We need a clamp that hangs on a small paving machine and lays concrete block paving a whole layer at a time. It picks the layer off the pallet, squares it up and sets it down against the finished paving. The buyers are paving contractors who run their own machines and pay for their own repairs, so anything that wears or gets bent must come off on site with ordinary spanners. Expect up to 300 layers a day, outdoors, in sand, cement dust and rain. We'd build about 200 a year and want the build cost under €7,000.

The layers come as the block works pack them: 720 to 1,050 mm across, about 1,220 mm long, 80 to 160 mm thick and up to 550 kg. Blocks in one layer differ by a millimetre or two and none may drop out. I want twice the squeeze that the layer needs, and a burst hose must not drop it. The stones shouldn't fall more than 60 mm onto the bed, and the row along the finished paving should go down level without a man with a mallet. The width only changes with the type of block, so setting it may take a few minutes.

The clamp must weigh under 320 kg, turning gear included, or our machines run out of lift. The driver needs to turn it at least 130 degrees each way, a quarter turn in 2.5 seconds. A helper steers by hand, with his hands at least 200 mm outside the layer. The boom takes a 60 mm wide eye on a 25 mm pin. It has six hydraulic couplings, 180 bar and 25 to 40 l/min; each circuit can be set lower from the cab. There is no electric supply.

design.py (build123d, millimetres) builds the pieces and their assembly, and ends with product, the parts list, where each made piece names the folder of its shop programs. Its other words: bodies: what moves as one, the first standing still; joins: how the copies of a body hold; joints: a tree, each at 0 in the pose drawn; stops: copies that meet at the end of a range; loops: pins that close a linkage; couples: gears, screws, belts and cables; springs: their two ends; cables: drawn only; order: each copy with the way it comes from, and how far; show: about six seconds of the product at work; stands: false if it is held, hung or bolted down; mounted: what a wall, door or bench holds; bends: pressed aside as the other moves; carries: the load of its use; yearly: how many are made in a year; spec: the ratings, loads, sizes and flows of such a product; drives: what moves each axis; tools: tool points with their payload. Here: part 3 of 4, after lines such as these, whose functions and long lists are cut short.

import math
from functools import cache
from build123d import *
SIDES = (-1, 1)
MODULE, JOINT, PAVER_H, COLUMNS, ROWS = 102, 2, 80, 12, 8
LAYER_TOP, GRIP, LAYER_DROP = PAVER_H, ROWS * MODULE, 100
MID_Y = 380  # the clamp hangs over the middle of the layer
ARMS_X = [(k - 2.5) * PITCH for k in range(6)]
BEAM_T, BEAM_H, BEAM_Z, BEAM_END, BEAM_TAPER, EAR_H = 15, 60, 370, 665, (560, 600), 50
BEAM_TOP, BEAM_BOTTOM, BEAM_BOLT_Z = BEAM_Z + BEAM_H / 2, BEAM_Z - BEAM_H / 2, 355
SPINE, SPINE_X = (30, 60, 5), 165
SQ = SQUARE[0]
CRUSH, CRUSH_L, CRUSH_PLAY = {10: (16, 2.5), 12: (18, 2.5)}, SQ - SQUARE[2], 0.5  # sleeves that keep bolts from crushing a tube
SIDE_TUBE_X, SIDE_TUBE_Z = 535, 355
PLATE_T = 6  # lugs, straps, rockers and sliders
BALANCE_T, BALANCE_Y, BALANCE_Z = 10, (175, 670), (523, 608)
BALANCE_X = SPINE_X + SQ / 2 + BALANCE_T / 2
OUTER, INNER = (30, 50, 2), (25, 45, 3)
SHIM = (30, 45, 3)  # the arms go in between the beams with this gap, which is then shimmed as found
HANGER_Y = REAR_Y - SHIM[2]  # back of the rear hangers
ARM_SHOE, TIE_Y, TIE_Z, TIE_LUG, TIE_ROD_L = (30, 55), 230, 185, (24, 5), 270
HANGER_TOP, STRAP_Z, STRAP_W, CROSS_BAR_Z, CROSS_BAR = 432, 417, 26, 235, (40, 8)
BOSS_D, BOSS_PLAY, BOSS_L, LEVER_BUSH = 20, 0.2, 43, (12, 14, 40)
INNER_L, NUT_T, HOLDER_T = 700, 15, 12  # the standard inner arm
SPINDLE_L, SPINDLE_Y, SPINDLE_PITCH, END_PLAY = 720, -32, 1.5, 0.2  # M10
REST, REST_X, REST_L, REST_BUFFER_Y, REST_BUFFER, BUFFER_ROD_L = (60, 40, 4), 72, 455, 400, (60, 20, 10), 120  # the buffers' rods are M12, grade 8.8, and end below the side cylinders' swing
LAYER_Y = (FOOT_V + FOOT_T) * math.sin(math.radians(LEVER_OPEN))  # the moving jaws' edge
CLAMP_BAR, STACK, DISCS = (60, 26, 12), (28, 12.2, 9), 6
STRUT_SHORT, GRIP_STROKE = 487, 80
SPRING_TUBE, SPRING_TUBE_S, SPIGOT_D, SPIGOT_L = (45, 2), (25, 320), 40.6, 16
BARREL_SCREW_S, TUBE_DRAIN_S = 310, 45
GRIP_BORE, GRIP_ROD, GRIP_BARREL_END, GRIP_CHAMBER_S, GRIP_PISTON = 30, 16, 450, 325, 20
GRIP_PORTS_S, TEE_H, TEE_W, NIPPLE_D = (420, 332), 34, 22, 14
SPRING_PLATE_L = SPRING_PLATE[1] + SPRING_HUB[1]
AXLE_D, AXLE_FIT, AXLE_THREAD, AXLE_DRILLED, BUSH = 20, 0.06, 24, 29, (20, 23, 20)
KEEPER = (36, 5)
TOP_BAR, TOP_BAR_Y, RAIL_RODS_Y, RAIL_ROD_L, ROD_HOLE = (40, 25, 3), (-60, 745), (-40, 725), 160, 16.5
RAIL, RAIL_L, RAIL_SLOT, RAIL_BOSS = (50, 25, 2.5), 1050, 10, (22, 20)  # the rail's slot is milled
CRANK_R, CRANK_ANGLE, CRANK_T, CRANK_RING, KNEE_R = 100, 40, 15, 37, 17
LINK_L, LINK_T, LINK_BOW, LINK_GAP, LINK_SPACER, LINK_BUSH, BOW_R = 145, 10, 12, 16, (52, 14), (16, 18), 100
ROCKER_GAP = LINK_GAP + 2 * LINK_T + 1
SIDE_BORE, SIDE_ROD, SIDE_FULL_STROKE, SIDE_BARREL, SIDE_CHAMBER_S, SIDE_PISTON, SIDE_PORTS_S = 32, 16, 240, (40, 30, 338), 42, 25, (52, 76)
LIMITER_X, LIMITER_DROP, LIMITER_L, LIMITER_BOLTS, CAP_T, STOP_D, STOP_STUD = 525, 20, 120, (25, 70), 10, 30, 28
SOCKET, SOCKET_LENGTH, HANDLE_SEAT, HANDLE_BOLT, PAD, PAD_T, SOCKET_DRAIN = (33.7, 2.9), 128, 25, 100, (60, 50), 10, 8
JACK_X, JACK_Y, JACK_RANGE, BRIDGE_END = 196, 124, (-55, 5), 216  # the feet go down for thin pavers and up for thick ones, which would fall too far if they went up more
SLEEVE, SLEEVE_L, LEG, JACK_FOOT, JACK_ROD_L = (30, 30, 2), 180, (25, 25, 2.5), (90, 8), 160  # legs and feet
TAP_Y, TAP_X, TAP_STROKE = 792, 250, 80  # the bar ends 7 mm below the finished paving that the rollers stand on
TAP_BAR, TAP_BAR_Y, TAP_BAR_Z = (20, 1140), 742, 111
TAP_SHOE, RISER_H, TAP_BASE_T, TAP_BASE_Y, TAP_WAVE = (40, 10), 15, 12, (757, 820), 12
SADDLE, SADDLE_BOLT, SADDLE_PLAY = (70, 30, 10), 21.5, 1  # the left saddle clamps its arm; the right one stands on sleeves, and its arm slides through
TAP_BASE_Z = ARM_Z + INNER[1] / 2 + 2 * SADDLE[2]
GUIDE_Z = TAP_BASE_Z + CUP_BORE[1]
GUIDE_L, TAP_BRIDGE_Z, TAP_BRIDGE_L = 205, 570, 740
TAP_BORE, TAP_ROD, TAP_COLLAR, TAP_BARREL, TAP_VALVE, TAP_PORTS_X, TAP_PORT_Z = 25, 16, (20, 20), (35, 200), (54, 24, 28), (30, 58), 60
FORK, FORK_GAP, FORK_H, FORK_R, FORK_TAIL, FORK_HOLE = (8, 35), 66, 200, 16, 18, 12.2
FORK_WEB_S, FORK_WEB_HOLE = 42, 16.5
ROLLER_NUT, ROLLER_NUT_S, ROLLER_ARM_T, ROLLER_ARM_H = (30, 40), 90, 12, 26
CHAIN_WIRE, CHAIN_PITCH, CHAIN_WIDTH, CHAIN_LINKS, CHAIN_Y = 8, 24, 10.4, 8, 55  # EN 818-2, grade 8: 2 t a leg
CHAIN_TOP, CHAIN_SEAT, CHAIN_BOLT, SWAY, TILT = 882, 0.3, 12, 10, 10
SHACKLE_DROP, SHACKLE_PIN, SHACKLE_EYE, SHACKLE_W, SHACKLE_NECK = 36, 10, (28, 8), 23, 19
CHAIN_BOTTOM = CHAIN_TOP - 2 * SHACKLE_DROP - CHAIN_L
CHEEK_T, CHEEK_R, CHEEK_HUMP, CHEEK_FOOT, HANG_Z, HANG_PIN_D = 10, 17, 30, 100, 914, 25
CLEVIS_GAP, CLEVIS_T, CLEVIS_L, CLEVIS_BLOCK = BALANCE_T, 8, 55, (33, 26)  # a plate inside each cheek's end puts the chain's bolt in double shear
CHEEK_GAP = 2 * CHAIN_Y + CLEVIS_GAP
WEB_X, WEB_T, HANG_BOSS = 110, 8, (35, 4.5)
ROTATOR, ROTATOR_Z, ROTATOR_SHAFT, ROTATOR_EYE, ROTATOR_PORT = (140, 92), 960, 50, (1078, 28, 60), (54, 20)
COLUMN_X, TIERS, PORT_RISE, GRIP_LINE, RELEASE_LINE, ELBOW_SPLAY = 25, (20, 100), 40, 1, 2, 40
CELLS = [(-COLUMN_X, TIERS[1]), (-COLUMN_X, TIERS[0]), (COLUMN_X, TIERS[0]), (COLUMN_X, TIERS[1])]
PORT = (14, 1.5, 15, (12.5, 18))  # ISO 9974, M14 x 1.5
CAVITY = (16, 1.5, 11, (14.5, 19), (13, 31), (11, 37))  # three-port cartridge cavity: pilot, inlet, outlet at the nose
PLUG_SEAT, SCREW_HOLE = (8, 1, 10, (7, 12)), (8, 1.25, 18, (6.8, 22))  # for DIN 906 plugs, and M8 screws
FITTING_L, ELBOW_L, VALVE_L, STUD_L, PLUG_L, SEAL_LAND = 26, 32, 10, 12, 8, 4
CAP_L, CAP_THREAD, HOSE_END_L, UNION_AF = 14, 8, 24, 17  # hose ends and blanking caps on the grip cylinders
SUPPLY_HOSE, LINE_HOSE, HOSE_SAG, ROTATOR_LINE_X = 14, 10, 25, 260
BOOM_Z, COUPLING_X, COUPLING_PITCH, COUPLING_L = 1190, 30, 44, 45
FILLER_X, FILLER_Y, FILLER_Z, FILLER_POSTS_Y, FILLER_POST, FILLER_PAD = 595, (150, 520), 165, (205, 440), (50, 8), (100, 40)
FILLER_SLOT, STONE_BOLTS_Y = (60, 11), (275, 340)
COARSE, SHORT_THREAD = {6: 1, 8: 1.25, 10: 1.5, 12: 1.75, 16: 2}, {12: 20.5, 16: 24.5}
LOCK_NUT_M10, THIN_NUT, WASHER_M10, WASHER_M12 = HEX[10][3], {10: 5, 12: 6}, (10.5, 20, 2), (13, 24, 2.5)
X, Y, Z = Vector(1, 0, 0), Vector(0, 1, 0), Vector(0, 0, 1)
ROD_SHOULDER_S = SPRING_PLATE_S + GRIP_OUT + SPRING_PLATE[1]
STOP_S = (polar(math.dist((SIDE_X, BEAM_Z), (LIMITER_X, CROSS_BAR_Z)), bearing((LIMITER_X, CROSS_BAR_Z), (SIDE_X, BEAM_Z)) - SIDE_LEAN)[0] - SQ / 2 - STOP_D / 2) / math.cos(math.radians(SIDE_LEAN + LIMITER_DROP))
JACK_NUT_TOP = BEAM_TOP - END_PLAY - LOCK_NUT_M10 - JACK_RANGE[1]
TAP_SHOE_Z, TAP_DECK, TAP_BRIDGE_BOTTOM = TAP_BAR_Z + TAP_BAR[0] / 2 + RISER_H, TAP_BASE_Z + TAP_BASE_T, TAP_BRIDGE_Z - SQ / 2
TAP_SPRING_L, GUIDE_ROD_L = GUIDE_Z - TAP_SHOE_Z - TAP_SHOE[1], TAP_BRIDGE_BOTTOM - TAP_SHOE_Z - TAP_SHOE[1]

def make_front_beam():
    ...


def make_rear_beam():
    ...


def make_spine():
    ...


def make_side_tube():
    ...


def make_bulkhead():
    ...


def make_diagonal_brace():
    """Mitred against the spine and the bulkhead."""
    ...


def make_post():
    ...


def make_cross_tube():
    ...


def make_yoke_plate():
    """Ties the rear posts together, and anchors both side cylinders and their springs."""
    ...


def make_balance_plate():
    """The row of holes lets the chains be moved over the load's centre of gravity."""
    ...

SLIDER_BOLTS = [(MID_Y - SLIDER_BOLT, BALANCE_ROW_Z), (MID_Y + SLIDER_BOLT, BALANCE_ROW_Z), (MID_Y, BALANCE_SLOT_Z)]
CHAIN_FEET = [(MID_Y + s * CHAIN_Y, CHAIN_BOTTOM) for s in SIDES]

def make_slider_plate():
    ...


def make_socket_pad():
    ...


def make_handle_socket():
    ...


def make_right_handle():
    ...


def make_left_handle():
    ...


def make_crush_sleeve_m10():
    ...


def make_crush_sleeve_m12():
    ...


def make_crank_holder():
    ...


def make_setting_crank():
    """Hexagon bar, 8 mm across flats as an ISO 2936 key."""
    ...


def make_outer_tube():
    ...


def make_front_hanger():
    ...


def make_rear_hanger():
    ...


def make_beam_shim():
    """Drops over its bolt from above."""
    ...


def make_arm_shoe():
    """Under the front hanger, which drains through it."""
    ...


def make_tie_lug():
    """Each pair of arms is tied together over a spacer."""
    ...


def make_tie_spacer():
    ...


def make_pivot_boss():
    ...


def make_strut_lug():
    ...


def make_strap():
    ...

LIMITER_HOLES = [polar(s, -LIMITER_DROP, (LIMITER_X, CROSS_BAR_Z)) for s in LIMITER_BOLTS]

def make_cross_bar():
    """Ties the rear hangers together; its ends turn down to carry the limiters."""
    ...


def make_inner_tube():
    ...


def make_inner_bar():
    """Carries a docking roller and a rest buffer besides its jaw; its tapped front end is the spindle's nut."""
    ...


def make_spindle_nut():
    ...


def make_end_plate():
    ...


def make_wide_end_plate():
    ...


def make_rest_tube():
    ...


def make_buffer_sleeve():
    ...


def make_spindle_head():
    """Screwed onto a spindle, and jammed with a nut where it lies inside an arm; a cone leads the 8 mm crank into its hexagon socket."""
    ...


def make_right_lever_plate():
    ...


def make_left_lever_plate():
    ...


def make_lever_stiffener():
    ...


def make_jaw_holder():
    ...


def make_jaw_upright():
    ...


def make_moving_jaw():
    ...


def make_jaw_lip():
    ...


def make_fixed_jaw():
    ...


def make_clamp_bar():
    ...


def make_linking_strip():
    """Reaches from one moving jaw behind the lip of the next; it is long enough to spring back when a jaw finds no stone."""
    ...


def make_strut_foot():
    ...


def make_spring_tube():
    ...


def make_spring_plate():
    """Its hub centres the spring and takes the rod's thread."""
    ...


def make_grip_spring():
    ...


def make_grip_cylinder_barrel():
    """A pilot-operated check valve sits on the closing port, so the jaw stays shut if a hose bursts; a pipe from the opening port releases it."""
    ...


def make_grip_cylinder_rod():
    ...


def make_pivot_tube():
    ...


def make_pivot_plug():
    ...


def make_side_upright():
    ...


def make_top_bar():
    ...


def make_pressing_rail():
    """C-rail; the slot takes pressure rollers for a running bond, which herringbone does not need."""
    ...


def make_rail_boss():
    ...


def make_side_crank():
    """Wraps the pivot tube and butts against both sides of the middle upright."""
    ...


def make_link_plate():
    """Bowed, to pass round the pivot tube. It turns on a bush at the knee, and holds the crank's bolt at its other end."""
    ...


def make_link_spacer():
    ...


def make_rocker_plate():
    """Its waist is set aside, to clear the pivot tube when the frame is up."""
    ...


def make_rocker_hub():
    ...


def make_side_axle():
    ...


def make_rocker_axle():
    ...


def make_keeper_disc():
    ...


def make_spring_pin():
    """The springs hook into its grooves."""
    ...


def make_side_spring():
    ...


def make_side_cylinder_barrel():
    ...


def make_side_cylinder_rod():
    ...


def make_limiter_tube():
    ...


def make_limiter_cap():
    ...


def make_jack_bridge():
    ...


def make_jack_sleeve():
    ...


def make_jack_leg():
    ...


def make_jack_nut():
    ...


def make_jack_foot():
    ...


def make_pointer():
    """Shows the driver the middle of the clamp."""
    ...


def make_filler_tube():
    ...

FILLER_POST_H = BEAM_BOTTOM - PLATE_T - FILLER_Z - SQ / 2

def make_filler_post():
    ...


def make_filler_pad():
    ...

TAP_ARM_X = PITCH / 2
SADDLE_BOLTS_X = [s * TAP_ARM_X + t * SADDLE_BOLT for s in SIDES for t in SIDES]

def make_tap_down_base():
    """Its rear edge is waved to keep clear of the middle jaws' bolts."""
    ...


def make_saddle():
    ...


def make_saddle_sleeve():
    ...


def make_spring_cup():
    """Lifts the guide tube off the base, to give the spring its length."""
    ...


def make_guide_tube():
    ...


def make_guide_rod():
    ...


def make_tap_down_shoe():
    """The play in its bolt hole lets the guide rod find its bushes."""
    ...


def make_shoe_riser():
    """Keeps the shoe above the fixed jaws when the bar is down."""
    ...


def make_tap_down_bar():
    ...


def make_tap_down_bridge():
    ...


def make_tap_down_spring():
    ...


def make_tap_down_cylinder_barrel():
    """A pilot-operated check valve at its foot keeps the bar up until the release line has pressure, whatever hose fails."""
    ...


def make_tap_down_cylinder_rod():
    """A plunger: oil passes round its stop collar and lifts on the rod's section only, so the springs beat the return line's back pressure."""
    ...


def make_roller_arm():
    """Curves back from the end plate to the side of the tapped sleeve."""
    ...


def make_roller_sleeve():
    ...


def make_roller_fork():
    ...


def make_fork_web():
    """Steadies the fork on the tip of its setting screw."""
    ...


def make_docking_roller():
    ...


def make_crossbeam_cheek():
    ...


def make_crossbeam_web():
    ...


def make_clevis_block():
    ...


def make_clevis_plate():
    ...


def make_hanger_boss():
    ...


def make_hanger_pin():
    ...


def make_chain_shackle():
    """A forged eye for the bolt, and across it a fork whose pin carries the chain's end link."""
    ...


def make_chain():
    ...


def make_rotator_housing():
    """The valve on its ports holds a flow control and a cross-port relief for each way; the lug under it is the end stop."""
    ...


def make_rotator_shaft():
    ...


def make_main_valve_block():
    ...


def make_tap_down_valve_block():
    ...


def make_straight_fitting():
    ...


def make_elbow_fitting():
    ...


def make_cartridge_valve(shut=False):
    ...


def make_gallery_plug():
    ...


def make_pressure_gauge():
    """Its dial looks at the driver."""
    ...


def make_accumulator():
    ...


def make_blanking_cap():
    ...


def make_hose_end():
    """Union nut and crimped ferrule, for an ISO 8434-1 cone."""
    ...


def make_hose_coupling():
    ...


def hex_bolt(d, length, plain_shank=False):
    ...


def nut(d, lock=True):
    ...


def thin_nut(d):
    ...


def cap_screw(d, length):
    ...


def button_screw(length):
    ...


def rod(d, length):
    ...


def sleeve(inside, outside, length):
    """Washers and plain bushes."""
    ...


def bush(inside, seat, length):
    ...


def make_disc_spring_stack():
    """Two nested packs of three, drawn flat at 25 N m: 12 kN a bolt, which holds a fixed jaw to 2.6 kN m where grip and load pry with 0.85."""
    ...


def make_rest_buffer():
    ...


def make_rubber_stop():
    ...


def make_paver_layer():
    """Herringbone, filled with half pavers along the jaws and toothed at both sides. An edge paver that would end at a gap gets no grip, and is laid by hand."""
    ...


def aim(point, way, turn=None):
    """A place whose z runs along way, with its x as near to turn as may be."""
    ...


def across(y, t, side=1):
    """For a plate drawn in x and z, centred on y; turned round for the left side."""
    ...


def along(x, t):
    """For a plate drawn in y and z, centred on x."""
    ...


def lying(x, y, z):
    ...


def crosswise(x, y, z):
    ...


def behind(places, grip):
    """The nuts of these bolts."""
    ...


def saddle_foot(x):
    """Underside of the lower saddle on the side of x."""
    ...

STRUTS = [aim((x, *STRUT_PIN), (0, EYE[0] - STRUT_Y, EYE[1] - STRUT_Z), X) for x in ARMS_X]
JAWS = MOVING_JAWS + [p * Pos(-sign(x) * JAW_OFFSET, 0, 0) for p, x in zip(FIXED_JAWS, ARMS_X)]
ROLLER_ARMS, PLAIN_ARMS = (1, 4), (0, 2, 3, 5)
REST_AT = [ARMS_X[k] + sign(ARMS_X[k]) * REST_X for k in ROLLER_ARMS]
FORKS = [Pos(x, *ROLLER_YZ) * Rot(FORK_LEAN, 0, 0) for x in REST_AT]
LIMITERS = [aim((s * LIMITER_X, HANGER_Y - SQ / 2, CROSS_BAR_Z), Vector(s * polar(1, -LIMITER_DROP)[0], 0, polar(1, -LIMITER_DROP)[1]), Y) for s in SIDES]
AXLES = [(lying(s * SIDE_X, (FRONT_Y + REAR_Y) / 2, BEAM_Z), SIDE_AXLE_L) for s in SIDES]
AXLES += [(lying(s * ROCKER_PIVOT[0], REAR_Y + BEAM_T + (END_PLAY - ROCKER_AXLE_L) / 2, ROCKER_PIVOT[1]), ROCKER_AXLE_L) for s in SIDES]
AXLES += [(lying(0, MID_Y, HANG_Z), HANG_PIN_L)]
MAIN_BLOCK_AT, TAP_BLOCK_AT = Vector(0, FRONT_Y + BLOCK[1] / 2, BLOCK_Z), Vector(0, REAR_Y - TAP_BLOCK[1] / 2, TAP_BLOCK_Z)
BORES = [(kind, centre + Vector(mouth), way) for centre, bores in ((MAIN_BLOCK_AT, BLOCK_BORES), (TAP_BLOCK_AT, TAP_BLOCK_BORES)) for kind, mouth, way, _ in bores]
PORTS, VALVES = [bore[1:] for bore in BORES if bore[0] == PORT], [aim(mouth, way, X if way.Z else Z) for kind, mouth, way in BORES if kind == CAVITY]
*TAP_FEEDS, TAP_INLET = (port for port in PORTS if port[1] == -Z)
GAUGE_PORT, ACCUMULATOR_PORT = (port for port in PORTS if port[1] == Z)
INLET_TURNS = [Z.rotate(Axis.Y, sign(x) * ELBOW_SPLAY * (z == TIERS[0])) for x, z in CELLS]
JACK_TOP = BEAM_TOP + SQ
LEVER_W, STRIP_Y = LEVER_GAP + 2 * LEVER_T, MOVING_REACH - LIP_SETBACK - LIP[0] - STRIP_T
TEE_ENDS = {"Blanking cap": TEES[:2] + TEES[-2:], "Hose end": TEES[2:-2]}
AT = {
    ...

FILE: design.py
    "Limiter lock nut": [p * Pos(0, 0, LIMITER_L) for p in LIMITERS],
    "Rubber stop": [p * Pos(0, 0, STOP_S - STOP_D / 2) for p in LIMITERS],
    "Limiter bolt": [aim((s * x, HANGER_Y - SQ, z), -Y) for s in SIDES for x, z in LIMITER_HOLES],

    "Jack bridge": [crosswise(0, JACK_Y, BEAM_TOP + SQ / 2)],
    "Pointer": [Pos(0, JACK_Y + SQ / 3, JACK_TOP)],
    "Jack sleeve": [Pos(s * JACK_X, JACK_Y, BEAM_TOP - SLEEVE_L) for s in SIDES],
    "Jack leg": [Pos(s * JACK_X, JACK_Y, LAYER_TOP + JACK_FOOT[1]) for s in SIDES],
    "Jack nut": [Pos(s * JACK_X, JACK_Y, JACK_NUT_TOP - CAP_T) for s in SIDES],
    "Jack foot": [Pos(s * JACK_X, JACK_Y, LAYER_TOP) for s in SIDES],
    "Bridge bolt": [Pos(s * SPINE_X, JACK_Y, JACK_TOP) * Rot(0, 0, 90) for s in SIDES],
    "Filler tube": [lying(FILLER_X, FILLER_Y[0], FILLER_Z)],
    "Filler post": [across(y, FILLER_POST[1]) * Pos(FILLER_X - 5, FILLER_Z + (SQ + FILLER_POST_H) / 2) for y in FILLER_POSTS_Y],
    "Filler pad": [Pos(SIDE_TUBE_X, y, BEAM_BOTTOM - PLATE_T) for y in FILLER_POSTS_Y],
    "Filler bolt": [Pos(SIDE_TUBE_X, y, SIDE_TUBE_Z + SQ / 2) for y in FILLER_POSTS_Y],
    "Stone bolt": [Pos(FILLER_X, y, FILLER_Z + SQ / 2) for y in STONE_BOLTS_Y],

    "Tap-down base": [Pos(0, TAP_Y, TAP_BASE_Z)],
    "Spring cup": [Pos(s * TAP_X, TAP_Y, TAP_BASE_Z) for s in SIDES],
    "Guide tube": [Pos(s * TAP_X, TAP_Y, GUIDE_Z) for s in SIDES],
    "Guide bush": [aim((s * TAP_X, TAP_Y, GUIDE_Z + z), way) for z, way in ((0, Z), (GUIDE_L, -Z)) for s in SIDES],
    "Saddle": [Pos(s * TAP_ARM_X, TAP_Y, TAP_BASE_Z - k * SADDLE[2]) for k in (2, 1) for s in SIDES] + [Pos(s * TAP_ARM_X, TAP_Y, saddle_foot(s)) for s in SIDES],
    "Saddle sleeve": [Pos(x, TAP_Y, saddle_foot(x) + SADDLE[2]) for x in SADDLE_BOLTS_X if x > 0],
    "Saddle bolt": [Pos(x, TAP_Y, TAP_DECK) * Rot(0, 0, 90) for x in SADDLE_BOLTS_X],
    "Tap-down bar": [crosswise(0, TAP_BAR_Y, TAP_BAR_Z)],
    "Tap-down shoe": [Pos(s * TAP_X, TAP_Y, TAP_SHOE_Z) for s in SIDES],
    "Shoe riser": [Pos(s * TAP_X, TAP_BAR_Y, TAP_SHOE_Z - RISER_H) * Rot(0, 0, 90) for s in SIDES],
    "Guide rod": [Pos(s * TAP_X, TAP_Y, TAP_BRIDGE_BOTTOM - GUIDE_ROD_L / 2) for s in SIDES],
    "Shoe bolt": [aim((s * TAP_X, TAP_Y, TAP_SHOE_Z), -Z) for s in SIDES],
    "Tap-down spring": [Pos(s * TAP_X, TAP_Y, GUIDE_Z - TAP_SPRING_L) for s in SIDES],
    "Tap-down bridge": [crosswise(0, TAP_Y, TAP_BRIDGE_Z)],
    "Tap-down bolt": [Pos(x, TAP_Y, TAP_BRIDGE_Z + SQ / 2) for x in (-TAP_X, 0, TAP_X)],
    "Tap-down cylinder barrel": [Pos(0, TAP_Y, TAP_DECK)],
    "Tap-down cylinder rod": [Pos(0, TAP_Y, TAP_DECK)],
    "Cylinder bolt": [aim((0, TAP_Y, TAP_BASE_Z), -Z)],

    "Roller arm": [along(x, ROLLER_ARM_T) for x in REST_AT],
    "Roller sleeve": [p * Pos(0, 0, ROLLER_NUT_S) for p in FORKS],
    "Roller fork": FORKS,
    "Fork web": [p * Pos(0, 0, FORK_WEB_S) for p in FORKS],
    "Docking roller": [p * crosswise(0, 0, 0) for p in FORKS],
    "Roller bolt": [p * aim((s * (FORK_GAP / 2 + FORK[0]), 0, 0), X * s) for p, s in zip(FORKS, SIDES)],
    "Setting screw": [p * Pos(0, 0, FORK_H) for p in FORKS],
    "Setting nut": [p * q for p in FORKS for q in (aim((0, 0, FORK_H - FORK[0]), -Z), Pos(0, 0, ROLLER_NUT_S + ROLLER_NUT[1]))],

    "Slider plate": [along(s * BALANCE_X + t * (BALANCE_T + PLATE_T) / 2, PLATE_T) for s in SIDES for t in SIDES],
    "Slider bolt": [aim((s * (BALANCE_X + BALANCE_T / 2 + PLATE_T), y, z), X * s) for s in SIDES for y, z in SLIDER_BOLTS],
    "Chain foot bolt": [aim((s * (BALANCE_X + BALANCE_T / 2 + PLATE_T + WASHER_M12[2]), y, z), X * s) for s in SIDES for y, z in CHAIN_FEET],
    "Chain shackle": [Pos(s * BALANCE_X, y, z) * turn for s in SIDES for y, _ in CHAIN_FEET for z, turn in ((CHAIN_TOP, Rot(0, 0, 0)), (CHAIN_BOTTOM, Rot(180, 0, 90)))],
    "Chain head bolt": [aim((s * BALANCE_X, MID_Y + t * (CHEEK_GAP / 2 + CHEEK_T), CHAIN_TOP), Y * t) for s in SIDES for t in SIDES],
    "Crossbeam cheek": [across(MID_Y + t * (CHEEK_GAP + CHEEK_T) / 2, CHEEK_T) for t in SIDES],
    "Crossbeam web": [along(s * WEB_X, WEB_T) * Pos(MID_Y, CHAIN_TOP) for s in SIDES],
    "Clevis block": [Pos(s * BALANCE_X, 0, CHAIN_TOP) * across(MID_Y + t * CHAIN_Y, CLEVIS_GAP, s) for s in SIDES for t in SIDES],
    "Clevis plate": [Pos(s * BALANCE_X, 0, CHAIN_TOP) * across(MID_Y + t * (CHAIN_Y - (CLEVIS_GAP + CLEVIS_T) / 2), CLEVIS_T, s) for s in SIDES for t in SIDES],
    "Hanger boss": [aim((0, MID_Y + t * CHEEK_GAP / 2, HANG_Z), Y * -t) for t in SIDES],
    "Rotator housing": [Pos(0, MID_Y, ROTATOR_Z)],
    "Rotator shaft": [Pos(0, MID_Y, ROTATOR_Z)],

    "Main valve block": [Pos(MAIN_BLOCK_AT)],
    "Tap-down valve block": [Pos(TAP_BLOCK_AT)],
    "Block screw": [aim(mouth + way * BEAM_T, way) for kind, mouth, way in BORES if kind == SCREW_HOLE],
    "Gallery plug": [aim(mouth, way) for kind, mouth, way in BORES if kind == PLUG_SEAT],
    "Elbow fitting": [aim(*port, turn) for port, turn in zip([port for port in PORTS if port[1] in (-Y, -X)] + TAP_FEEDS, INLET_TURNS + [Z, Y, Y])],
    "Straight fitting": [aim(*port) for port in PORTS if port[1] == Y] + [aim(*TAP_INLET)],
    "Load-holding valve": [VALVES[GRIP_LINE]],
    "Throttle valve": [VALVES[k] for k in range(len(CELLS)) if k != GRIP_LINE] + VALVES[-1:],
    "Relief valve": [VALVES[len(CELLS)]],
    "Pressure gauge": [aim(*GAUGE_PORT)],
    "Accumulator": [aim(*ACCUMULATOR_PORT)],
    **{name: [STRUTS[k] * aim((s * (TEE_W - CAP_THREAD), TEE_H, z), X * s) for k, s, z in ends] for name, ends in TEE_ENDS.items()},
    "Hose coupling": [Pos(x, MID_Y + t * COUPLING_PITCH / 2, BOOM_Z) for x in (COUPLING_X, COUPLING_X - COUPLING_PITCH, ROTATOR_LINE_X) for t in SIDES],
    "Paver layer": [Pos(-COLUMNS * MODULE / 2, LAYER_Y, 0)],
}
AT["Chain"] = [p * Pos(0, 0, -SHACKLE_DROP) for p in AT["Chain shackle"][::2]]
AT["Link bush"] = AT["Link plate"]
AT["Jaw bolt"] = [p * Pos(0, 0, STACK[2]) for p in AT["Disc spring stack"]]
AT["Keeper bolt"] = [p * Pos(0, 0, KEEPER[1]) for p in AT["Keeper disc"]]
CLEVIS_W, SLIDER_PACK = CHEEK_T + CLEVIS_GAP + CLEVIS_T, BALANCE_T + 2 * PLATE_T
AT["Chain washer"] = behind(AT["Chain head bolt"], CLEVIS_W) + [p * Pos(0, 0, -WASHER_M12[2]) for p in AT["Chain foot bolt"]] + behind(AT["Chain foot bolt"], WASHER_M12[2] + SLIDER_PACK)

# Through bolts: thread, length and what they clamp. Each has a lock nut of its name.
THROUGH_BOLTS = {
    "Handle": (8, 45, SOCKET[0]), "Beam": (12, 65, BEAM_T + SQ), "Strap": (10, 50, PLATE_T + SQ), "Cross bar": (12, 55, CROSS_BAR[1] + SQ),
    "Limiter": (10, 55, CROSS_BAR[1] + SQ), "Bridge": (10, 110, SQ + SPINE[1]), "Filler": (10, 50, SQ + PLATE_T),
    "Saddle": (10, 110, TAP_BASE_T + 3 * SADDLE[2] + INNER[1]), "Slider": (10, 40, SLIDER_PACK), "Stone": (10, 45, SQ)}
# These are pivots, and bear on a plain shank.
PIVOT_BOLTS = {
    "Lever": (12, 85, LEVER_W + 2 * PLATE_T), "Eye": (12, 75, LEVER_W + WASHER_M12[2]), "Strut": (12, 60, OUTER[0] + 2 * PLATE_T), "Roller": (12, 100, FORK_GAP + 2 * FORK[0]),
    "Anchor": (16, 65, SQ + 2 * PLATE_T), "Knee": (16, 70, ROCKER_GAP + 2 * PLATE_T), "Crank": (16, 60, LINK_GAP + 2 * LINK_T),
    "Chain head": (CHAIN_BOLT, 50, CLEVIS_W + WASHER_M12[2]), "Chain foot": (CHAIN_BOLT, 45, SLIDER_PACK + 2 * WASHER_M12[2])}
BOLTS = THROUGH_BOLTS | PIVOT_BOLTS
AT |= {f"{name} nut": behind(AT[f"{name} bolt"], grip) for name, (_, _, grip) in BOLTS.items()}
AT["Beam nut"][len(ARMS_X):] = behind(AT["Beam bolt"][len(ARMS_X):], BOLTS["Beam"][2] + SHIM[2])
AT["Saddle nut"] = [aim((x, TAP_Y, saddle_foot(x)), -Z, Y) for x in SADDLE_BOLTS_X]

# Each sleeve lies under one of these nuts or heads.
SLEEVED = {10: ("Strap nut", "Limiter bolt", "Bridge bolt", "Filler bolt", "Stone bolt", "Tap-down bolt"), 12: ("Beam nut", "Cross bar bolt")}
AT |= {f"Crush sleeve M{d}": [p * Pos(0, 0, -CRUSH_L) for name in names for p in AT[name]] for d, names in SLEEVED.items()}


def bolt_of(name):
    return hex_bolt(*BOLTS[name][:2], name in PIVOT_BOLTS)


if __name__ == "__main__":
    assembly = Compound(children=[
        *[place * make_front_beam() for place in AT["Front beam"]],  # Front beam
        *[place * make_rear_beam() for place in AT["Rear beam"]],  # Rear beam
        *[place * make_spine() for place in AT["Spine"]],  # Spine
        *[place * make_side_tube() for place in AT["Side tube"]],  # Side tube
        *[place * make_bulkhead() for place in AT["Bulkhead"]],  # Bulkhead
        *[place * make_diagonal_brace() for place in AT["Diagonal brace"]],  # Diagonal brace
        *[place * make_post() for place in AT["Post"]],  # Post
        *[place * make_cross_tube() for place in AT["Cross tube"]],  # Cross tube
        *[place * make_yoke_plate() for place in AT["Yoke plate"]],  # Yoke plate
        *[place * make_spring_pin() for place in AT["Spring pin"]],  # Spring pin
        *[place * make_balance_plate() for place in AT["Balance plate"]],  # Balance plate
        *[place * make_socket_pad() for place in AT["Socket pad"]],  # Socket pad
        *[place * make_handle_socket() for place in AT["Handle socket"]],  # Handle socket
        *[place * make_left_handle() for place in AT["Left handle"]],  # Left handle
        *[place * make_right_handle() for place in AT["Right handle"]],  # Right handle
        *[place * bolt_of("Handle") for place in AT["Handle bolt"]],  # Handle bolt
        *[place * nut(8) for place in AT["Handle nut"]],  # Handle nut
        *[place * make_crank_holder() for place in AT["Crank holder"]],  # Crank holder
        *[place * make_setting_crank() for place in AT["Setting crank"]],  # Setting crank

        *[place * make_outer_tube() for place in AT["Outer tube"]],  # Outer tube
        *[place * make_front_hanger() for place in AT["Front hanger"]],  # Front hanger
        *[place * make_rear_hanger() for place in AT["Rear hanger"]],  # Rear hanger
        *[place * make_beam_shim() for place in AT["Beam shim"]],  # Beam shim
        *[place * make_arm_shoe() for place in AT["Arm shoe"]],  # Arm shoe
        *[place * make_tie_lug() for place in AT["Tie lug"]],  # Tie lug
        *[place * make_tie_spacer() for place in AT["Tie spacer"]],  # Tie spacer
        *[place * rod(10, TIE_ROD_L) for place in AT["Tie rod"]],  # Tie rod
        *[place * nut(10) for place in AT["Tie nut"]],  # Tie nut
        *[place * make_pivot_boss() for place in AT["Pivot boss"]],  # Pivot boss
        *[place * bush(*LEVER_BUSH) for place in AT["Lever bush"]],  # Lever bush
        *[place * make_strut_lug() for place in AT["Strut lug"]],  # Strut lug
        *[place * bolt_of("Beam") for place in AT["Beam bolt"]],  # Beam bolt
        *[place * nut(12) for place in AT["Beam nut"]],  # Beam nut
        *[place * make_crush_sleeve_m10() for place in AT["Crush sleeve M10"]],  # Crush sleeve M10
        *[place * make_crush_sleeve_m12() for place in AT["Crush sleeve M12"]],  # Crush sleeve M12
        *[place * make_strap() for place in AT["Strap"]],  # Strap
        *[place * bolt_of("Strap") for place in AT["Strap bolt"]],  # Strap bolt
        *[place * nut(10) for place in AT["Strap nut"]],  # Strap nut
        *[place * make_cross_bar() for place in AT["Cross bar"]],  # Cross bar
        *[place * bolt_of("Cross bar") for place in AT["Cross bar bolt"]],  # Cross bar bolt
        *[place * nut(12) for place in AT["Cross bar nut"]],  # Cross bar nut
        *[place * make_inner_tube() for place in AT["Inner tube"]],  # Inner tube
        *[place * make_spindle_nut() for place in AT["Spindle nut"]],  # Spindle nut
        *[place * make_inner_bar() for place in AT["Inner bar"]],  # Inner bar
        *[place * make_end_plate() for place in AT["End plate"]],  # End plate
        *[place * make_wide_end_plate() for place in AT["Wide end plate"]],  # Wide end plate
        *[place * make_rest_tube() for place in AT["Rest tube"]],  # Rest tube
        *[place * make_rest_buffer() for place in AT["Rest buffer"]],  # Rest buffer
        *[place * rod(12, BUFFER_ROD_L) for place in AT["Buffer rod"]],  # Buffer rod
        *[place * make_buffer_sleeve() for place in AT["Buffer sleeve"]],  # Buffer sleeve
        *[place * thin_nut(12) for place in AT["Buffer nut"]],  # Buffer nut
        *[place * rod(10, SPINDLE_L) for place in AT["Width spindle"]],  # Width spindle
        *[place * rod(10, JACK_ROD_L) for place in AT["Jack spindle"]],  # Jack spindle
        *[place * make_spindle_head() for place in AT["Spindle head"]],  # Spindle head
        *[place * thin_nut(10) for place in AT["Jam nut"]],  # Jam nut
        *[place * nut(10) for place in AT["Stop nut"]],  # Stop nut
        *[place * nut(10) for place in AT["Collar nut"]],  # Collar nut
        *[place * sleeve(*WASHER_M10) for place in AT["Thrust washer"]],  # Thrust washer
        *[place * nut(10) for place in AT["Thrust nut"]],  # Thrust nut
        *[place * make_jaw_holder() for place in AT["Jaw holder"]],  # Jaw holder
        *[place * make_left_lever_plate() for place in AT["Left lever plate"]],  # Left lever plate
        *[place * make_right_lever_plate() for place in AT["Right lever plate"]],  # Right lever plate
        *[place * make_lever_stiffener() for place in AT["Lever stiffener"]],  # Lever stiffener
        *[place * bolt_of("Lever") for place in AT["Lever bolt"]],  # Lever bolt
        *[place * nut(12) for place in AT["Lever nut"]],  # Lever nut
        *[place * bolt_of("Eye") for place in AT["Eye bolt"]],  # Eye bolt
        *[place * sleeve(*WASHER_M12) for place in AT["Eye washer"]],  # Eye washer
        *[place * nut(12) for place in AT["Eye nut"]],  # Eye nut
        *[place * bolt_of("Strut") for place in AT["Strut bolt"]],  # Strut bolt
        *[place * nut(12) for place in AT["Strut nut"]],  # Strut nut
        *[place * make_moving_jaw() for place in AT["Moving jaw"]],  # Moving jaw
        *[place * make_fixed_jaw() for place in AT["Fixed jaw"]],  # Fixed jaw
        *[place * make_jaw_lip() for place in AT["Jaw lip"]],  # Jaw lip
        *[place * make_jaw_upright() for place in AT["Jaw upright"]],  # Jaw upright
        *[place * make_clamp_bar() for place in AT["Clamp bar"]],  # Clamp bar
        *[place * make_disc_spring_stack() for place in AT["Disc spring stack"]],  # Disc spring stack
        *[place * make_linking_strip() for place in AT["Linking strip"]],  # Linking strip
        *[place * button_screw(10) for place in AT["Strip screw"]],  # Strip screw
        *[place * make_strut_foot() for place in AT["Strut foot"]],  # Strut foot
        *[place * make_spring_tube() for place in AT["Spring tube"]],  # Spring tube
        *[place * make_grip_spring() for place in AT["Grip spring"]],  # Grip spring
        *[place * make_spring_plate() for place in AT["Spring plate"]],  # Spring plate
        *[place * make_grip_cylinder_barrel() for place in AT["Grip cylinder barrel"]],  # Grip cylinder barrel
        *[place * make_grip_cylinder_rod() for place in AT["Grip cylinder rod"]],  # Grip cylinder rod
        *[place * cap_screw(6, 10) for place in AT["Barrel screw"]],  # Barrel screw
        *[place * make_pivot_tube() for place in AT["Pivot tube"]],  # Pivot tube
        *[place * make_pivot_plug() for place in AT["Pivot plug"]],  # Pivot plug
        *[place * bush(*BUSH) for place in AT["Side bush"]],  # Side bush
        *[place * make_side_upright() for place in AT["Side upright"]],  # Side upright
        *[place * make_top_bar() for place in AT["Top bar"]],  # Top bar
        *[place * make_side_crank() for place in AT["Side crank"]],  # Side crank
        *[place * make_pressing_rail() for place in AT["Pressing rail"]],  # Pressing rail
        *[place * make_rail_boss() for place in AT["Rail boss"]],  # Rail boss
        *[place * rod(16, RAIL_ROD_L) for place in AT["Rail rod"]],  # Rail rod
        *[place * nut(16, False) for place in AT["Rail nut"]],  # Rail nut
        *[place * make_side_axle() for place in AT["Side axle"]],  # Side axle
        *[place * make_rocker_axle() for place in AT["Rocker axle"]],  # Rocker axle
        *[place * make_hanger_pin() for place in AT["Hanger pin"]],  # Hanger pin
        *[place * make_keeper_disc() for place in AT["Keeper disc"]],  # Keeper disc
        *[place * make_rocker_hub() for place in AT["Rocker hub"]],  # Rocker hub
        *[place * bush(*BUSH) for place in AT["Rocker bush"]],  # Rocker bush
        *[place * make_rocker_plate() for place in AT["Rocker plate"]],  # Rocker plate
        *[place * make_link_plate() for place in AT["Link plate"]],  # Link plate
        *[place * bush(*LINK_BUSH, LINK_T) for place in AT["Link bush"]],  # Link bush
        *[place * bush(*LINK_BUSH, CRANK_T) for place in AT["Crank bush"]],  # Crank bush
        *[place * make_link_spacer() for place in AT["Link spacer"]],  # Link spacer
        *[place * make_side_cylinder_barrel() for place in AT["Side cylinder barrel"]],  # Side cylinder barrel
        *[place * make_side_cylinder_rod() for place in AT["Side cylinder rod"]],  # Side cylinder rod
        *[place * bolt_of("Anchor") for place in AT["Anchor bolt"]],  # Anchor bolt
        *[place * nut(16) for place in AT["Anchor nut"]],  # Anchor nut
        *[place * bolt_of("Knee") for place in AT["Knee bolt"]],  # Knee bolt
        *[place * nut(16) for place in AT["Knee nut"]],  # Knee nut
        *[place * bolt_of("Crank") for place in AT["Crank bolt"]],  # Crank bolt
        *[place * nut(16) for place in AT["Crank nut"]],  # Crank nut
        *[place * make_side_spring() for place in AT["Side spring"]],  # Side spring
        *[place * make_limiter_tube() for place in AT["Limiter tube"]],  # Limiter tube
        *[place * make_limiter_cap() for place in AT["Limiter cap"]],  # Limiter cap
        *[place * nut(10, False) for place in AT["Limiter lock nut"]],  # Limiter lock nut
        *[place * make_rubber_stop() for place in AT["Rubber stop"]],  # Rubber stop
        *[place * bolt_of("Limiter") for place in AT["Limiter bolt"]],  # Limiter bolt
        *[place * nut(10) for place in AT["Limiter nut"]],  # Limiter nut
        *[place * make_jack_bridge() for place in AT["Jack bridge"]],  # Jack bridge
        *[place * make_pointer() for place in AT["Pointer"]],  # Pointer
        *[place * make_jack_sleeve() for place in AT["Jack sleeve"]],  # Jack sleeve
        *[place * make_jack_leg() for place in AT["Jack leg"]],  # Jack leg
        *[place * make_jack_nut() for place in AT["Jack nut"]],  # Jack nut
        *[place * make_jack_foot() for place in AT["Jack foot"]],  # Jack foot
        *[place * bolt_of("Bridge") for place in AT["Bridge bolt"]],  # Bridge bolt
        *[place * nut(10) for place in AT["Bridge nut"]],  # Bridge nut
        *[place * make_filler_tube() for place in AT["Filler tube"]],  # Filler tube
        *[place * make_filler_post() for place in AT["Filler post"]],  # Filler post
        *[place * make_filler_pad() for place in AT["Filler pad"]],  # Filler pad
        *[place * bolt_of("Filler") for place in AT["Filler bolt"]],  # Filler bolt
        *[place * nut(10) for place in AT["Filler nut"]],  # Filler nut
        *[place * bolt_of("Stone") for place in AT["Stone bolt"]],  # Stone bolt
        *[place * nut(10) for place in AT["Stone nut"]],  # Stone nut
        *[place * make_tap_down_base() for place in AT["Tap-down base"]],  # Tap-down base
        *[place * make_spring_cup() for place in AT["Spring cup"]],  # Spring cup
        *[place * make_guide_tube() for place in AT["Guide tube"]],  # Guide tube
        *[place * bush(*BUSH) for place in AT["Guide bush"]],  # Guide bush
        *[place * make_saddle() for place in AT["Saddle"]],  # Saddle
        *[place * make_saddle_sleeve() for place in AT["Saddle sleeve"]],  # Saddle sleeve
        *[place * bolt_of("Saddle") for place in AT["Saddle bolt"]],  # Saddle bolt
        *[place * nut(10) for place in AT["Saddle nut"]],  # Saddle nut
        *[place * make_tap_down_bar() for place in AT["Tap-down bar"]],  # Tap-down bar
        *[place * make_tap_down_shoe() for place in AT["Tap-down shoe"]],  # Tap-down shoe
        *[place * make_shoe_riser() for place in AT["Shoe riser"]],  # Shoe riser
        *[place * make_guide_rod() for place in AT["Guide rod"]],  # Guide rod
        *[place * hex_bolt(10, 25) for place in AT["Shoe bolt"]],  # Shoe bolt
        *[place * make_tap_down_spring() for place in AT["Tap-down spring"]],  # Tap-down spring
        *[place * make_tap_down_bridge() for place in AT["Tap-down bridge"]],  # Tap-down bridge
        *[place * hex_bolt(10, 50) for place in AT["Tap-down bolt"]],  # Tap-down bolt
        *[place * make_tap_down_cylinder_barrel() for place in AT["Tap-down cylinder barrel"]],  # Tap-down cylinder barrel
        *[place * make_tap_down_cylinder_rod() for place in AT["Tap-down cylinder rod"]],  # Tap-down cylinder rod
        *[place * hex_bolt(10, 25) for place in AT["Cylinder bolt"]],  # Cylinder bolt
        *[place * make_roller_arm() for place in AT["Roller arm"]],  # Roller arm
        *[place * make_roller_sleeve() for place in AT["Roller sleeve"]],  # Roller sleeve
        *[place * make_roller_fork() for place in AT["Roller fork"]],  # Roller fork
        *[place * make_fork_web() for place in AT["Fork web"]],  # Fork web
        *[place * make_docking_roller() for place in AT["Docking roller"]],  # Docking roller
        *[place * bolt_of("Roller") for place in AT["Roller bolt"]],  # Roller bolt
        *[place * nut(12) for place in AT["Roller nut"]],  # Roller nut
        *[place * hex_bolt(16, 160) for place in AT["Setting screw"]],  # Setting screw
        *[place * nut(16, False) for place in AT["Setting nut"]],  # Setting nut
        *[place * make_slider_plate() for place in AT["Slider plate"]],  # Slider plate
        *[place * bolt_of("Slider") for place in AT["Slider bolt"]],  # Slider bolt
        *[place * nut(10) for place in AT["Slider nut"]],  # Slider nut
        *[place * bolt_of("Chain foot") for place in AT["Chain foot bolt"]],  # Chain foot bolt
        *[place * nut(CHAIN_BOLT) for place in AT["Chain foot nut"]],  # Chain foot nut
        *[place * make_chain_shackle() for place in AT["Chain shackle"]],  # Chain shackle
        *[place * make_chain() for place in AT["Chain"]],  # Chain
        *[place * bolt_of("Chain head") for place in AT["Chain head bolt"]],  # Chain head bolt
        *[place * nut(CHAIN_BOLT) for place in AT["Chain head nut"]],  # Chain head nut
        *[place * make_crossbeam_cheek() for place in AT["Crossbeam cheek"]],  # Crossbeam cheek
        *[place * make_crossbeam_web() for place in AT["Crossbeam web"]],  # Crossbeam web
        *[place * make_clevis_block() for place in AT["Clevis block"]],  # Clevis block
        *[place * make_clevis_plate() for place in AT["Clevis plate"]],  # Clevis plate
        *[place * make_hanger_boss() for place in AT["Hanger boss"]],  # Hanger boss
        *[place * make_rotator_housing() for place in AT["Rotator housing"]],  # Rotator housing
        *[place * make_rotator_shaft() for place in AT["Rotator shaft"]],  # Rotator shaft
        *[place * make_main_valve_block() for place in AT["Main valve block"]],  # Main valve block
        *[place * make_tap_down_valve_block() for place in AT["Tap-down valve block"]],  # Tap-down valve block
        *[place * cap_screw(8, 30) for place in AT["Block screw"]],  # Block screw
        *[place * make_gallery_plug() for place in AT["Gallery plug"]],  # Gallery plug
        *[place * make_elbow_fitting() for place in AT["Elbow fitting"]],  # Elbow fitting
        *[place * make_straight_fitting() for place in AT["Straight fitting"]],  # Straight fitting
        *[place * make_cartridge_valve() for place in AT["Load-holding valve"]],  # Load-holding valve
        *[place * make_cartridge_valve() for place in AT["Throttle valve"]],  # Throttle valve
        *[place * make_cartridge_valve(True) for place in AT["Relief valve"]],  # Relief valve
        *[place * make_pressure_gauge() for place in AT["Pressure gauge"]],  # Pressure gauge
        *[place * make_accumulator() for place in AT["Accumulator"]],  # Accumulator
        *[place * make_blanking_cap() for place in AT["Blanking cap"]],  # Blanking cap
        *[place * make_hose_end() for place in AT["Hose end"]],  # Hose end
        *[place * make_hose_coupling() for place in AT["Hose coupling"]],  # Hose coupling
        *[place * make_paver_layer() for place in AT["Paver layer"]],  # Paver layer
        *[place * hex_bolt(12, 65) for place in AT["Jaw bolt"]],  # Jaw bolt
        *[place * hex_bolt(10, 25) for place in AT["Keeper bolt"]],  # Keeper bolt
        *[place * sleeve(*WASHER_M12) for place in AT["Chain washer"]],  # Chain washer
    ])


# ---- The product

def every(*pieces):
    return [f"{piece}-{k + 1}" for piece in pieces for k in range(len(AT[piece]))]


def share(k, sets, *pieces):
    """The copies of these pieces that belong to the k-th of so many equal sets."""
    return [copy for piece in pieces for each in [len(AT[piece]) // sets] for copy in every(piece)[k * each:(k + 1) * each]]


def one(piece, k=0):
    return f"{piece}-{k + 1}"


def place_of(copy):
    piece, _, number = copy.rpartition("-")
    return AT[piece][int(number) - 1]


def point(place, *local):
    return (place * Pos(*local)).position


def way_of(place, *local):
    return point(place, *local) - place.position


def put(copies, way=None, travel=150):
    return {"put": [copies] if isinstance(copies, str) else copies} | ({"from": way, "travel": travel} if way else {})


def axial(copies, travel, sense=1):
    """Steps that bring these copies in along their own axes, those of one direction together."""
    ways = {}
    for copy in copies:
        ways.setdefault(tuple(round(v, 6) for v in way_of(place_of(copy), 0, 0, sense)), []).append(copy)
    return [put(together, way, travel) for way, together in ways.items()]


def sleeves_of(bolts):
    return [one(f"Crush sleeve M{d}", k) for d, names in SLEEVED.items() for k, owner in enumerate(n for n in names for _ in AT[n]) if owner.startswith(bolts)]


def bolted(name, k=0, sets=1, reach=0):
    """Sleeves and nuts come from further away by reach."""
    sleeves, (_, length, grip) = sleeves_of(name), BOLTS[name]
    each = len(sleeves) // sets
    return axial(sleeves[k * each:(k + 1) * each], SQ + reach) + axial(share(k, sets, f"{name} bolt"), length + 2) + axial(share(k, sets, f"{name} nut"), length - grip + 2 + reach)


def group(name, *steps):
    return {"group": name, "steps": list(steps)}


def each_to_each(first, second, how="weld"):
    return [[a, b, how] for a in first for b in second]


def in_pairs(first, second, how="weld"):
    return [[a, b, how] for a, b in zip(first, second)]


def made(material, finish, *names):
    return {name: {"folder": name.lower().replace(" ", "_").replace("-", "_"), "material": material, "finish": finish} for name in names}


def thread(d, start, end, male=False, pitch=None):
    return {"male": male, "d": d, "pitch": pitch or COARSE[d], "from": start, "to": end}


def unit(name, grams, finish, *threads, material="steel C45"):
    return {"bought": name, "grams": grams, "finish": finish, "material": material} | ({"threads": list(threads)} if threads else {})


def hose(d, *points):
    """Points are (body, place, direction); without a direction the hose runs on smoothly."""
    spots = [Vector(p[1]) for p in points]
    ways = [Vector(p[2]) if len(p) > 2 else (spots[k + 1] - spots[k]).normalized() + (spots[k] - spots[k - 1]).normalized() for k, p in enumerate(points)]
    return {"d": d, "finish": "black rubber", "through": [[p[0], spot, way.normalized()] for p, spot, way in zip(points, spots, ways)]}


S235, S355, BLACK, ORANGE, ZINC = "mild steel S235", "structural steel S355", "black paint", "#e75b12 paint", "zinc steel"
PORT_PITCH = PORT[1]
PORT_STUD, VALVE_STUD, PLUG_STUD = (thread(d, (0, 0, 0), (0, 0, -length), True, pitch) for (d, pitch, *_), length in ((PORT, STUD_L), (CAVITY, PLUG_L), (PLUG_SEAT, PLUG_L)))
UNION_NUT = thread(NIPPLE_D, (0, 0, 0), (0, 0, CAP_THREAD), pitch=PORT_PITCH)
GRIP_CYLINDER = f"hydraulic cylinder {GRIP_BORE}/{GRIP_ROD} x {GRIP_STROKE}, double-acting, through rod, 200 bar, with a pilot-operated check valve on its closing port, and tee fittings"
SIDE_CYLINDER = f"hydraulic cylinder {SIDE_BORE}/{SIDE_ROD} x {SIDE_FULL_STROKE}, double-acting, 200 bar, with bushed eyes"
TAP_CYLINDER = f"hydraulic cylinder with a {TAP_ROD} mm plunger, stroke {TAP_STROKE}, single-acting, 200 bar, with a pilot-operated check valve on its port"
ROTATOR_UNIT = "hydraulic rotator 3 t with orbital motor, 350 N m at 180 bar, 300 degree end stop, flow controls 1.8 l/min and cross-port relief valves"
CHAIN = "lifting chain 8 x 24, EN 818-2 grade 8, eight links, with an eye-and-fork shackle at each end"


def plain_bush(inside, seat, length):
    return unit(f"wrapped bronze plain bush {inside}x{seat}x{length}, ISO 3547, PTFE-lined, maintenance-free", round(bush(inside, seat, length).volume * 8.5e-3), "bronze", material="phosphor bronze")


PIECES = {
    **made(S355, BLACK, "Front beam", "Rear beam", "Spine", "Side tube", "Bulkhead", "Diagonal brace", "Post", "Cross tube", "Yoke plate", "Balance plate", "Socket pad", "Handle socket",
           "Crank holder", "Spring pin", "Outer tube", "Front hanger", "Rear hanger", "Pivot boss", "Strut lug", "Strap", "Cross bar", "Jaw holder", "Lever stiffener",
           "Jaw upright", "Jaw lip", "Clamp bar", "Strut foot", "Spring tube", "Pivot tube", "Pivot plug", "Side upright", "Top bar", "Side crank", "Pressing rail", "Rail boss",
           "Rocker hub", "Rocker plate", "Link plate", "Link spacer", "Tap-down base", "Guide tube", "Saddle", "Tap-down bridge", "Slider plate", "Crossbeam cheek",
           "Crossbeam web", "Hanger boss", "Clevis block", "Clevis plate", "Arm shoe", "Tie lug", "Spring cup"),
    **made(S235, BLACK, "Left lever plate", "Right lever plate", "Roller fork", "Fork web"),
    **made("wear steel 450 HB", BLACK, "Moving jaw", "Fixed jaw"),
    **made(S355, ORANGE, "Left handle", "Right handle", "Inner tube", "Spindle nut", "Inner bar", "End plate", "Wide end plate", "Rest tube", "Roller arm", "Roller sleeve", "Limiter tube", "Limiter cap"),
    **made(S235, ORANGE, "Jack bridge", "Pointer", "Jack sleeve", "Jack leg", "Jack nut", "Jack foot", "Filler tube", "Filler post", "Filler pad"),
    **made(S355, ZINC, "Tap-down bar", "Tap-down shoe", "Shoe riser", "Guide rod", "Keeper disc", "Spring plate", "Crush sleeve M10", "Crush sleeve M12", "Buffer sleeve", "Saddle sleeve", "Tie spacer", "Beam shim"),
    **made("steel C45", ZINC, "Side axle", "Rocker axle", "Hanger pin", "Spindle head", "Setting crank"),
    **made("spring steel", ZINC, "Grip spring", "Side spring", "Tap-down spring", "Linking strip"),
    **made("aluminium 6061-T6", "dark grey anodised aluminium", "Main valve block", "Tap-down valve block"),
    **made("PA6", "#efe3c2 plastic", "Docking roller"),
    **{f"{name} bolt": {"bought": f"ISO4017 M{d}x{length}"} for name, (d, length, _) in THROUGH_BOLTS.items()},
    **{f"{name} bolt": unit(f"hexagon bolt M{d}x{length}, 8.8, with a plain shank and {SHORT_THREAD[d]:g} mm of thread", round(bolt_of(name).volume * 7.85e-3), ZINC, thread(d, (0, 0, SHORT_THREAD[d] - length), (0, 0, -length), True))
       for name, (d, length, _) in PIVOT_BOLTS.items()},
    **{f"{name} nut": {"bought": f"ISO7040 M{d}"} for name, (d, _, _) in BOLTS.items()},
    **{name: {"bought": "ISO7040 M10"} for name in ("Stop nut", "Collar nut", "Thrust nut", "Tie nut")},
    **{name: {"bought": standard} for name, standard in {
        "Jaw bolt": "ISO4017 M12x65", "Keeper bolt": "ISO4017 M10x25", "Cylinder bolt": "ISO4017 M10x25", "Tap-down bolt": "ISO4017 M10x50", "Setting screw": "ISO4017 M16x160",
        "Shoe bolt": "ISO4017 M10x25", "Setting nut": "ISO4032 M16", "Rail nut": "ISO4032 M16", "Buffer nut": "ISO4035 M12", "Jam nut": "ISO4035 M10", "Limiter lock nut": "ISO4032 M10", "Thrust washer": "ISO7089 M10",
        "Chain washer": "ISO7089 M12", "Strip screw": "ISO7380 M6x10", "Eye washer": "ISO7089 M12", "Barrel screw": "ISO4762 M6x10", "Block screw": "ISO4762 M8x30",
        "Width spindle": f"ROD M10x{SPINDLE_L}", "Jack spindle": f"ROD M10x{JACK_ROD_L}", "Rail rod": f"ROD M16x{RAIL_ROD_L}", "Buffer rod": f"ROD M12x{BUFFER_ROD_L}", "Tie rod": f"ROD M10x{TIE_ROD_L}"}.items()},
    "Disc spring stack": unit("stack of six disc spring washers DIN 2093 28x12.2x1.5", 35, ZINC, material="spring steel"),
    "Lever bush": plain_bush(*LEVER_BUSH), "Link bush": plain_bush(*LINK_BUSH, LINK_T), "Crank bush": plain_bush(*LINK_BUSH, CRANK_T),
    **dict.fromkeys(("Side bush", "Rocker bush", "Guide bush"), plain_bush(*BUSH)),
    "Grip cylinder barrel": unit(GRIP_CYLINDER, 1280, ZINC, *[thread(6, (s * SPIGOT_D / 2, 0, BARREL_SCREW_S), (s * (SPIGOT_D / 2 - 10), 0, BARREL_SCREW_S)) for s in SIDES],
                                 *[thread(NIPPLE_D, (s * TEE_W, TEE_H, z), (s * (TEE_W - CAP_THREAD - 2), TEE_H, z), True, PORT_PITCH) for s in SIDES for z in GRIP_PORTS_S]),
    "Grip cylinder rod": unit(GRIP_CYLINDER, 600, "chrome", thread(10, (0, 0, ROD_SHOULDER_S - SPRING_PLATE_L), (0, 0, ROD_SHOULDER_S), True)),
    "Side cylinder barrel": unit(SIDE_CYLINDER, 1680, BLACK),
    "Side cylinder rod": unit(SIDE_CYLINDER, 720, "chrome"),
    "Tap-down cylinder barrel": unit(TAP_CYLINDER, 1350, BLACK, thread(10, (0, 0, 0), (0, 0, 20))),
    "Tap-down cylinder rod": unit(TAP_CYLINDER, 340, "chrome", thread(10, (0, 0, TAP_BRIDGE_BOTTOM - TAP_DECK), (0, 0, TAP_BRIDGE_BOTTOM - TAP_DECK - AXLE_THREAD))),
    "Rotator housing": unit(ROTATOR_UNIT, 9000, BLACK),
    "Rotator shaft": unit(ROTATOR_UNIT, 4000, BLACK),
    "Chain shackle": unit(CHAIN, 90, "blackened steel"),
    "Chain": unit(CHAIN, 265, "blackened steel"),
    "Rest buffer": unit("rubber-metal buffer 60 x 20, tapped M12", 125, "black rubber", thread(12, (0, 0, REST_BUFFER[1]), (0, 0, REST_BUFFER[1] - REST_BUFFER[2] - 1)), material="rubber NR"),
    "Rubber stop": unit("rubber-metal stop buffer 30 x 30 with M10 x 28 stud", 50, "black rubber", thread(10, (0, 0, 0), (0, 0, -STOP_STUD), True), material="rubber NR"),
    "Straight fitting": unit("straight stud fitting 8L, M14 x 1.5, with hose ferrule", 40, ZINC, PORT_STUD),
    "Elbow fitting": unit("adjustable elbow fitting 8L, M14 x 1.5, with hose ferrule", 85, ZINC, PORT_STUD),
    "Load-holding valve": unit("pilot-operated check valve cartridge M16 x 1.5, 250 bar", 45, ZINC, VALVE_STUD),
    "Throttle valve": unit("throttle check valve cartridge M16 x 1.5, 250 bar", 42, ZINC, VALVE_STUD),
    "Relief valve": unit("pressure relief valve cartridge M16 x 1.5, poppet type, 40 l/min, set to 90 bar", 48, ZINC, VALVE_STUD),
    "Pressure gauge": unit("pressure gauge 50, glycerine-filled, 0 to 160 bar, M14 x 1.5", 130, "stainless steel", PORT_STUD, material="stainless steel 304"),
    "Accumulator": unit("diaphragm accumulator 0.075 l, 250 bar, precharged to 60 bar, M14 x 1.5", 700, BLACK, PORT_STUD),
    "Gallery plug": unit("screw plug DIN 906 M8 x 1, coated with sealant", 3, ZINC, PLUG_STUD),
    "Blanking cap": unit("blanking cap 8L, M14 x 1.5", 18, ZINC, UNION_NUT),
    "Hose end": unit("crimped hose end DKOL 8L, M14 x 1.5", 22, ZINC, UNION_NUT),
    "Hose coupling": unit("hydraulic quick coupling ISO 7241 1/4 inch", 60, ZINC),
    "Paver layer": unit("layer of concrete pavers 200 x 100 x 80", 164000, "#8c5563 paint", material="concrete") | {"prop": True},
}
PIECES["Linking strip"]["flexible"] = True
for name, (d, length) in {"Spindle nut": (10, NUT_T), "Inner bar": (10, NUT_T), "Jack nut": (10, CAP_T), "Limiter cap": (10, CAP_T), "Rail boss": (16, RAIL_BOSS[1])}.items():
    PIECES[name]["threads"] = [thread(d, (0, 0, 0), (0, 0, length))]

ARM_COUNT = range(len(ARMS_X))


def by_arm(plain, with_roller):
    """A copy for each arm, of the piece for its kind."""
    return [one(with_roller, ROLLER_ARMS.index(k)) if k in ROLLER_ARMS else one(plain, PLAIN_ARMS.index(k)) for k in ARM_COUNT]


INNER_ARMS, WIDTH_NUTS, END_PLATES = by_arm("Inner tube", "Inner bar"), by_arm("Spindle nut", "Inner bar"), by_arm("End plate", "Wide end plate")
HANDS = ("left", "right")
# Each inner arm is cranked by itself; the third carries the tap-down, and the fourth slides under it.
SLIDES = [f"inner arm {k + 1}" for k in ARM_COUNT]
TAP_ARM = SLIDES[2]


def jaw_parts(k):
    return share(k, len(JAWS), "Jaw upright", "Clamp bar", "Disc spring stack", "Jaw bolt")


def tee_parts(k):
    return [one(name, n) for name, ends in TEE_ENDS.items() for n, end in enumerate(ends) if end[0] == k]


def spindle_parts(k):
    return share(k, 8, "Spindle head", "Stop nut", "Collar nut", "Thrust washer")


BODIES = {
    "carrier": every("Rotator housing", "Hose coupling"),
    "rotator shaft": every("Rotator shaft"),
    "crossbeam": every("Crossbeam cheek", "Crossbeam web", "Hanger boss", "Hanger pin", "Clevis block", "Clevis plate", "Chain head bolt", "Chain head nut")
    + share(0, 3, "Chain washer") + share(4, len(AXLES), "Keeper disc", "Keeper bolt"),
    **{f"chain {k + 1}": [copy, one("Chain shackle", 2 * k + 1)] for k, copy in enumerate(every("Chain"))},
    **{f"shackle {k + 1}": [copy] for k, copy in enumerate(every("Chain shackle")[::2])},
    TAP_ARM: every("Tap-down base", "Spring cup", "Guide tube", "Guide bush", "Saddle", "Saddle sleeve", "Saddle bolt", "Saddle nut", "Tap-down cylinder barrel", "Cylinder bolt", "Tap-down spring"),
    "tap-down": every("Tap-down bar", "Shoe riser", "Tap-down shoe", "Shoe bolt", "Guide rod", "Tap-down bridge", "Tap-down bolt", "Tap-down cylinder rod") + sleeves_of("Tap-down"),
    "layer": every("Paver layer"),
}
for k in ARM_COUNT:
    BODIES[f"lever {k + 1}"] = (share(k, 6, "Jaw holder", "Left lever plate", "Right lever plate", "Lever stiffener", "Lever bolt", "Lever nut", "Eye bolt", "Eye washer", "Eye nut", "Moving jaw", "Jaw lip")
                                + jaw_parts(k) + share(k, 5, "Linking strip", "Strip screw"))
    BODIES[SLIDES[k]] = BODIES.get(SLIDES[k], []) + sorted({INNER_ARMS[k], WIDTH_NUTS[k]}) + [one("Fixed jaw", k), END_PLATES[k]] + jaw_parts(k + 6)
    BODIES[f"strut {k + 1}"] = share(k, 6, "Strut foot", "Spring tube", "Grip spring", "Grip cylinder barrel", "Barrel screw") + tee_parts(k)
    BODIES[f"grip rod {k + 1}"] = share(k, 6, "Grip cylinder rod", "Spring plate")
    BODIES[f"spindle {k + 1}"] = share(k, 6, "Width spindle", "Thrust nut", "Jam nut") + spindle_parts(k)
for j, hand in enumerate(HANDS):
    BODIES[f"{hand} side frame"] = share(j, 2, "Pivot tube", "Pivot plug", "Side bush", "Side upright", "Top bar", "Side crank", "Crank bush", "Pressing rail", "Rail boss", "Rail rod", "Rail nut")
    BODIES[f"{hand} rocker"] = share(j, 2, "Rocker hub", "Rocker bush", "Rocker plate", "Knee bolt", "Knee nut") + [one("Spring pin", j + 2)]
    BODIES[f"{hand} link"] = share(j, 2, "Link plate", "Link bush", "Link spacer", "Crank bolt", "Crank nut")
    BODIES[f"{hand} barrel"], BODIES[f"{hand} rod"] = [one("Side cylinder barrel", j)], [one("Side cylinder rod", j)]
    BODIES[f"{hand} jack"] = share(j, 2, "Jack leg", "Jack nut", "Jack foot")
    BODIES[f"{hand} jack spindle"] = [one("Jack spindle", j)] + spindle_parts(j + 6)
    BODIES[f"{hand} roller"] = [one("Docking roller", j)]
    BODIES[SLIDES[ROLLER_ARMS[j]]] += share(j, 2, "Rest tube", "Rest buffer", "Buffer rod", "Buffer sleeve", "Buffer nut", "Roller arm", "Roller sleeve", "Roller fork", "Fork web", "Roller bolt", "Roller nut",
                                            "Setting screw", "Setting nut")
BODIES["frame"] = [c for c in every(*AT) if not any(c in copies for copies in BODIES.values())]

SPINDLES = every("Width spindle", "Jack spindle")
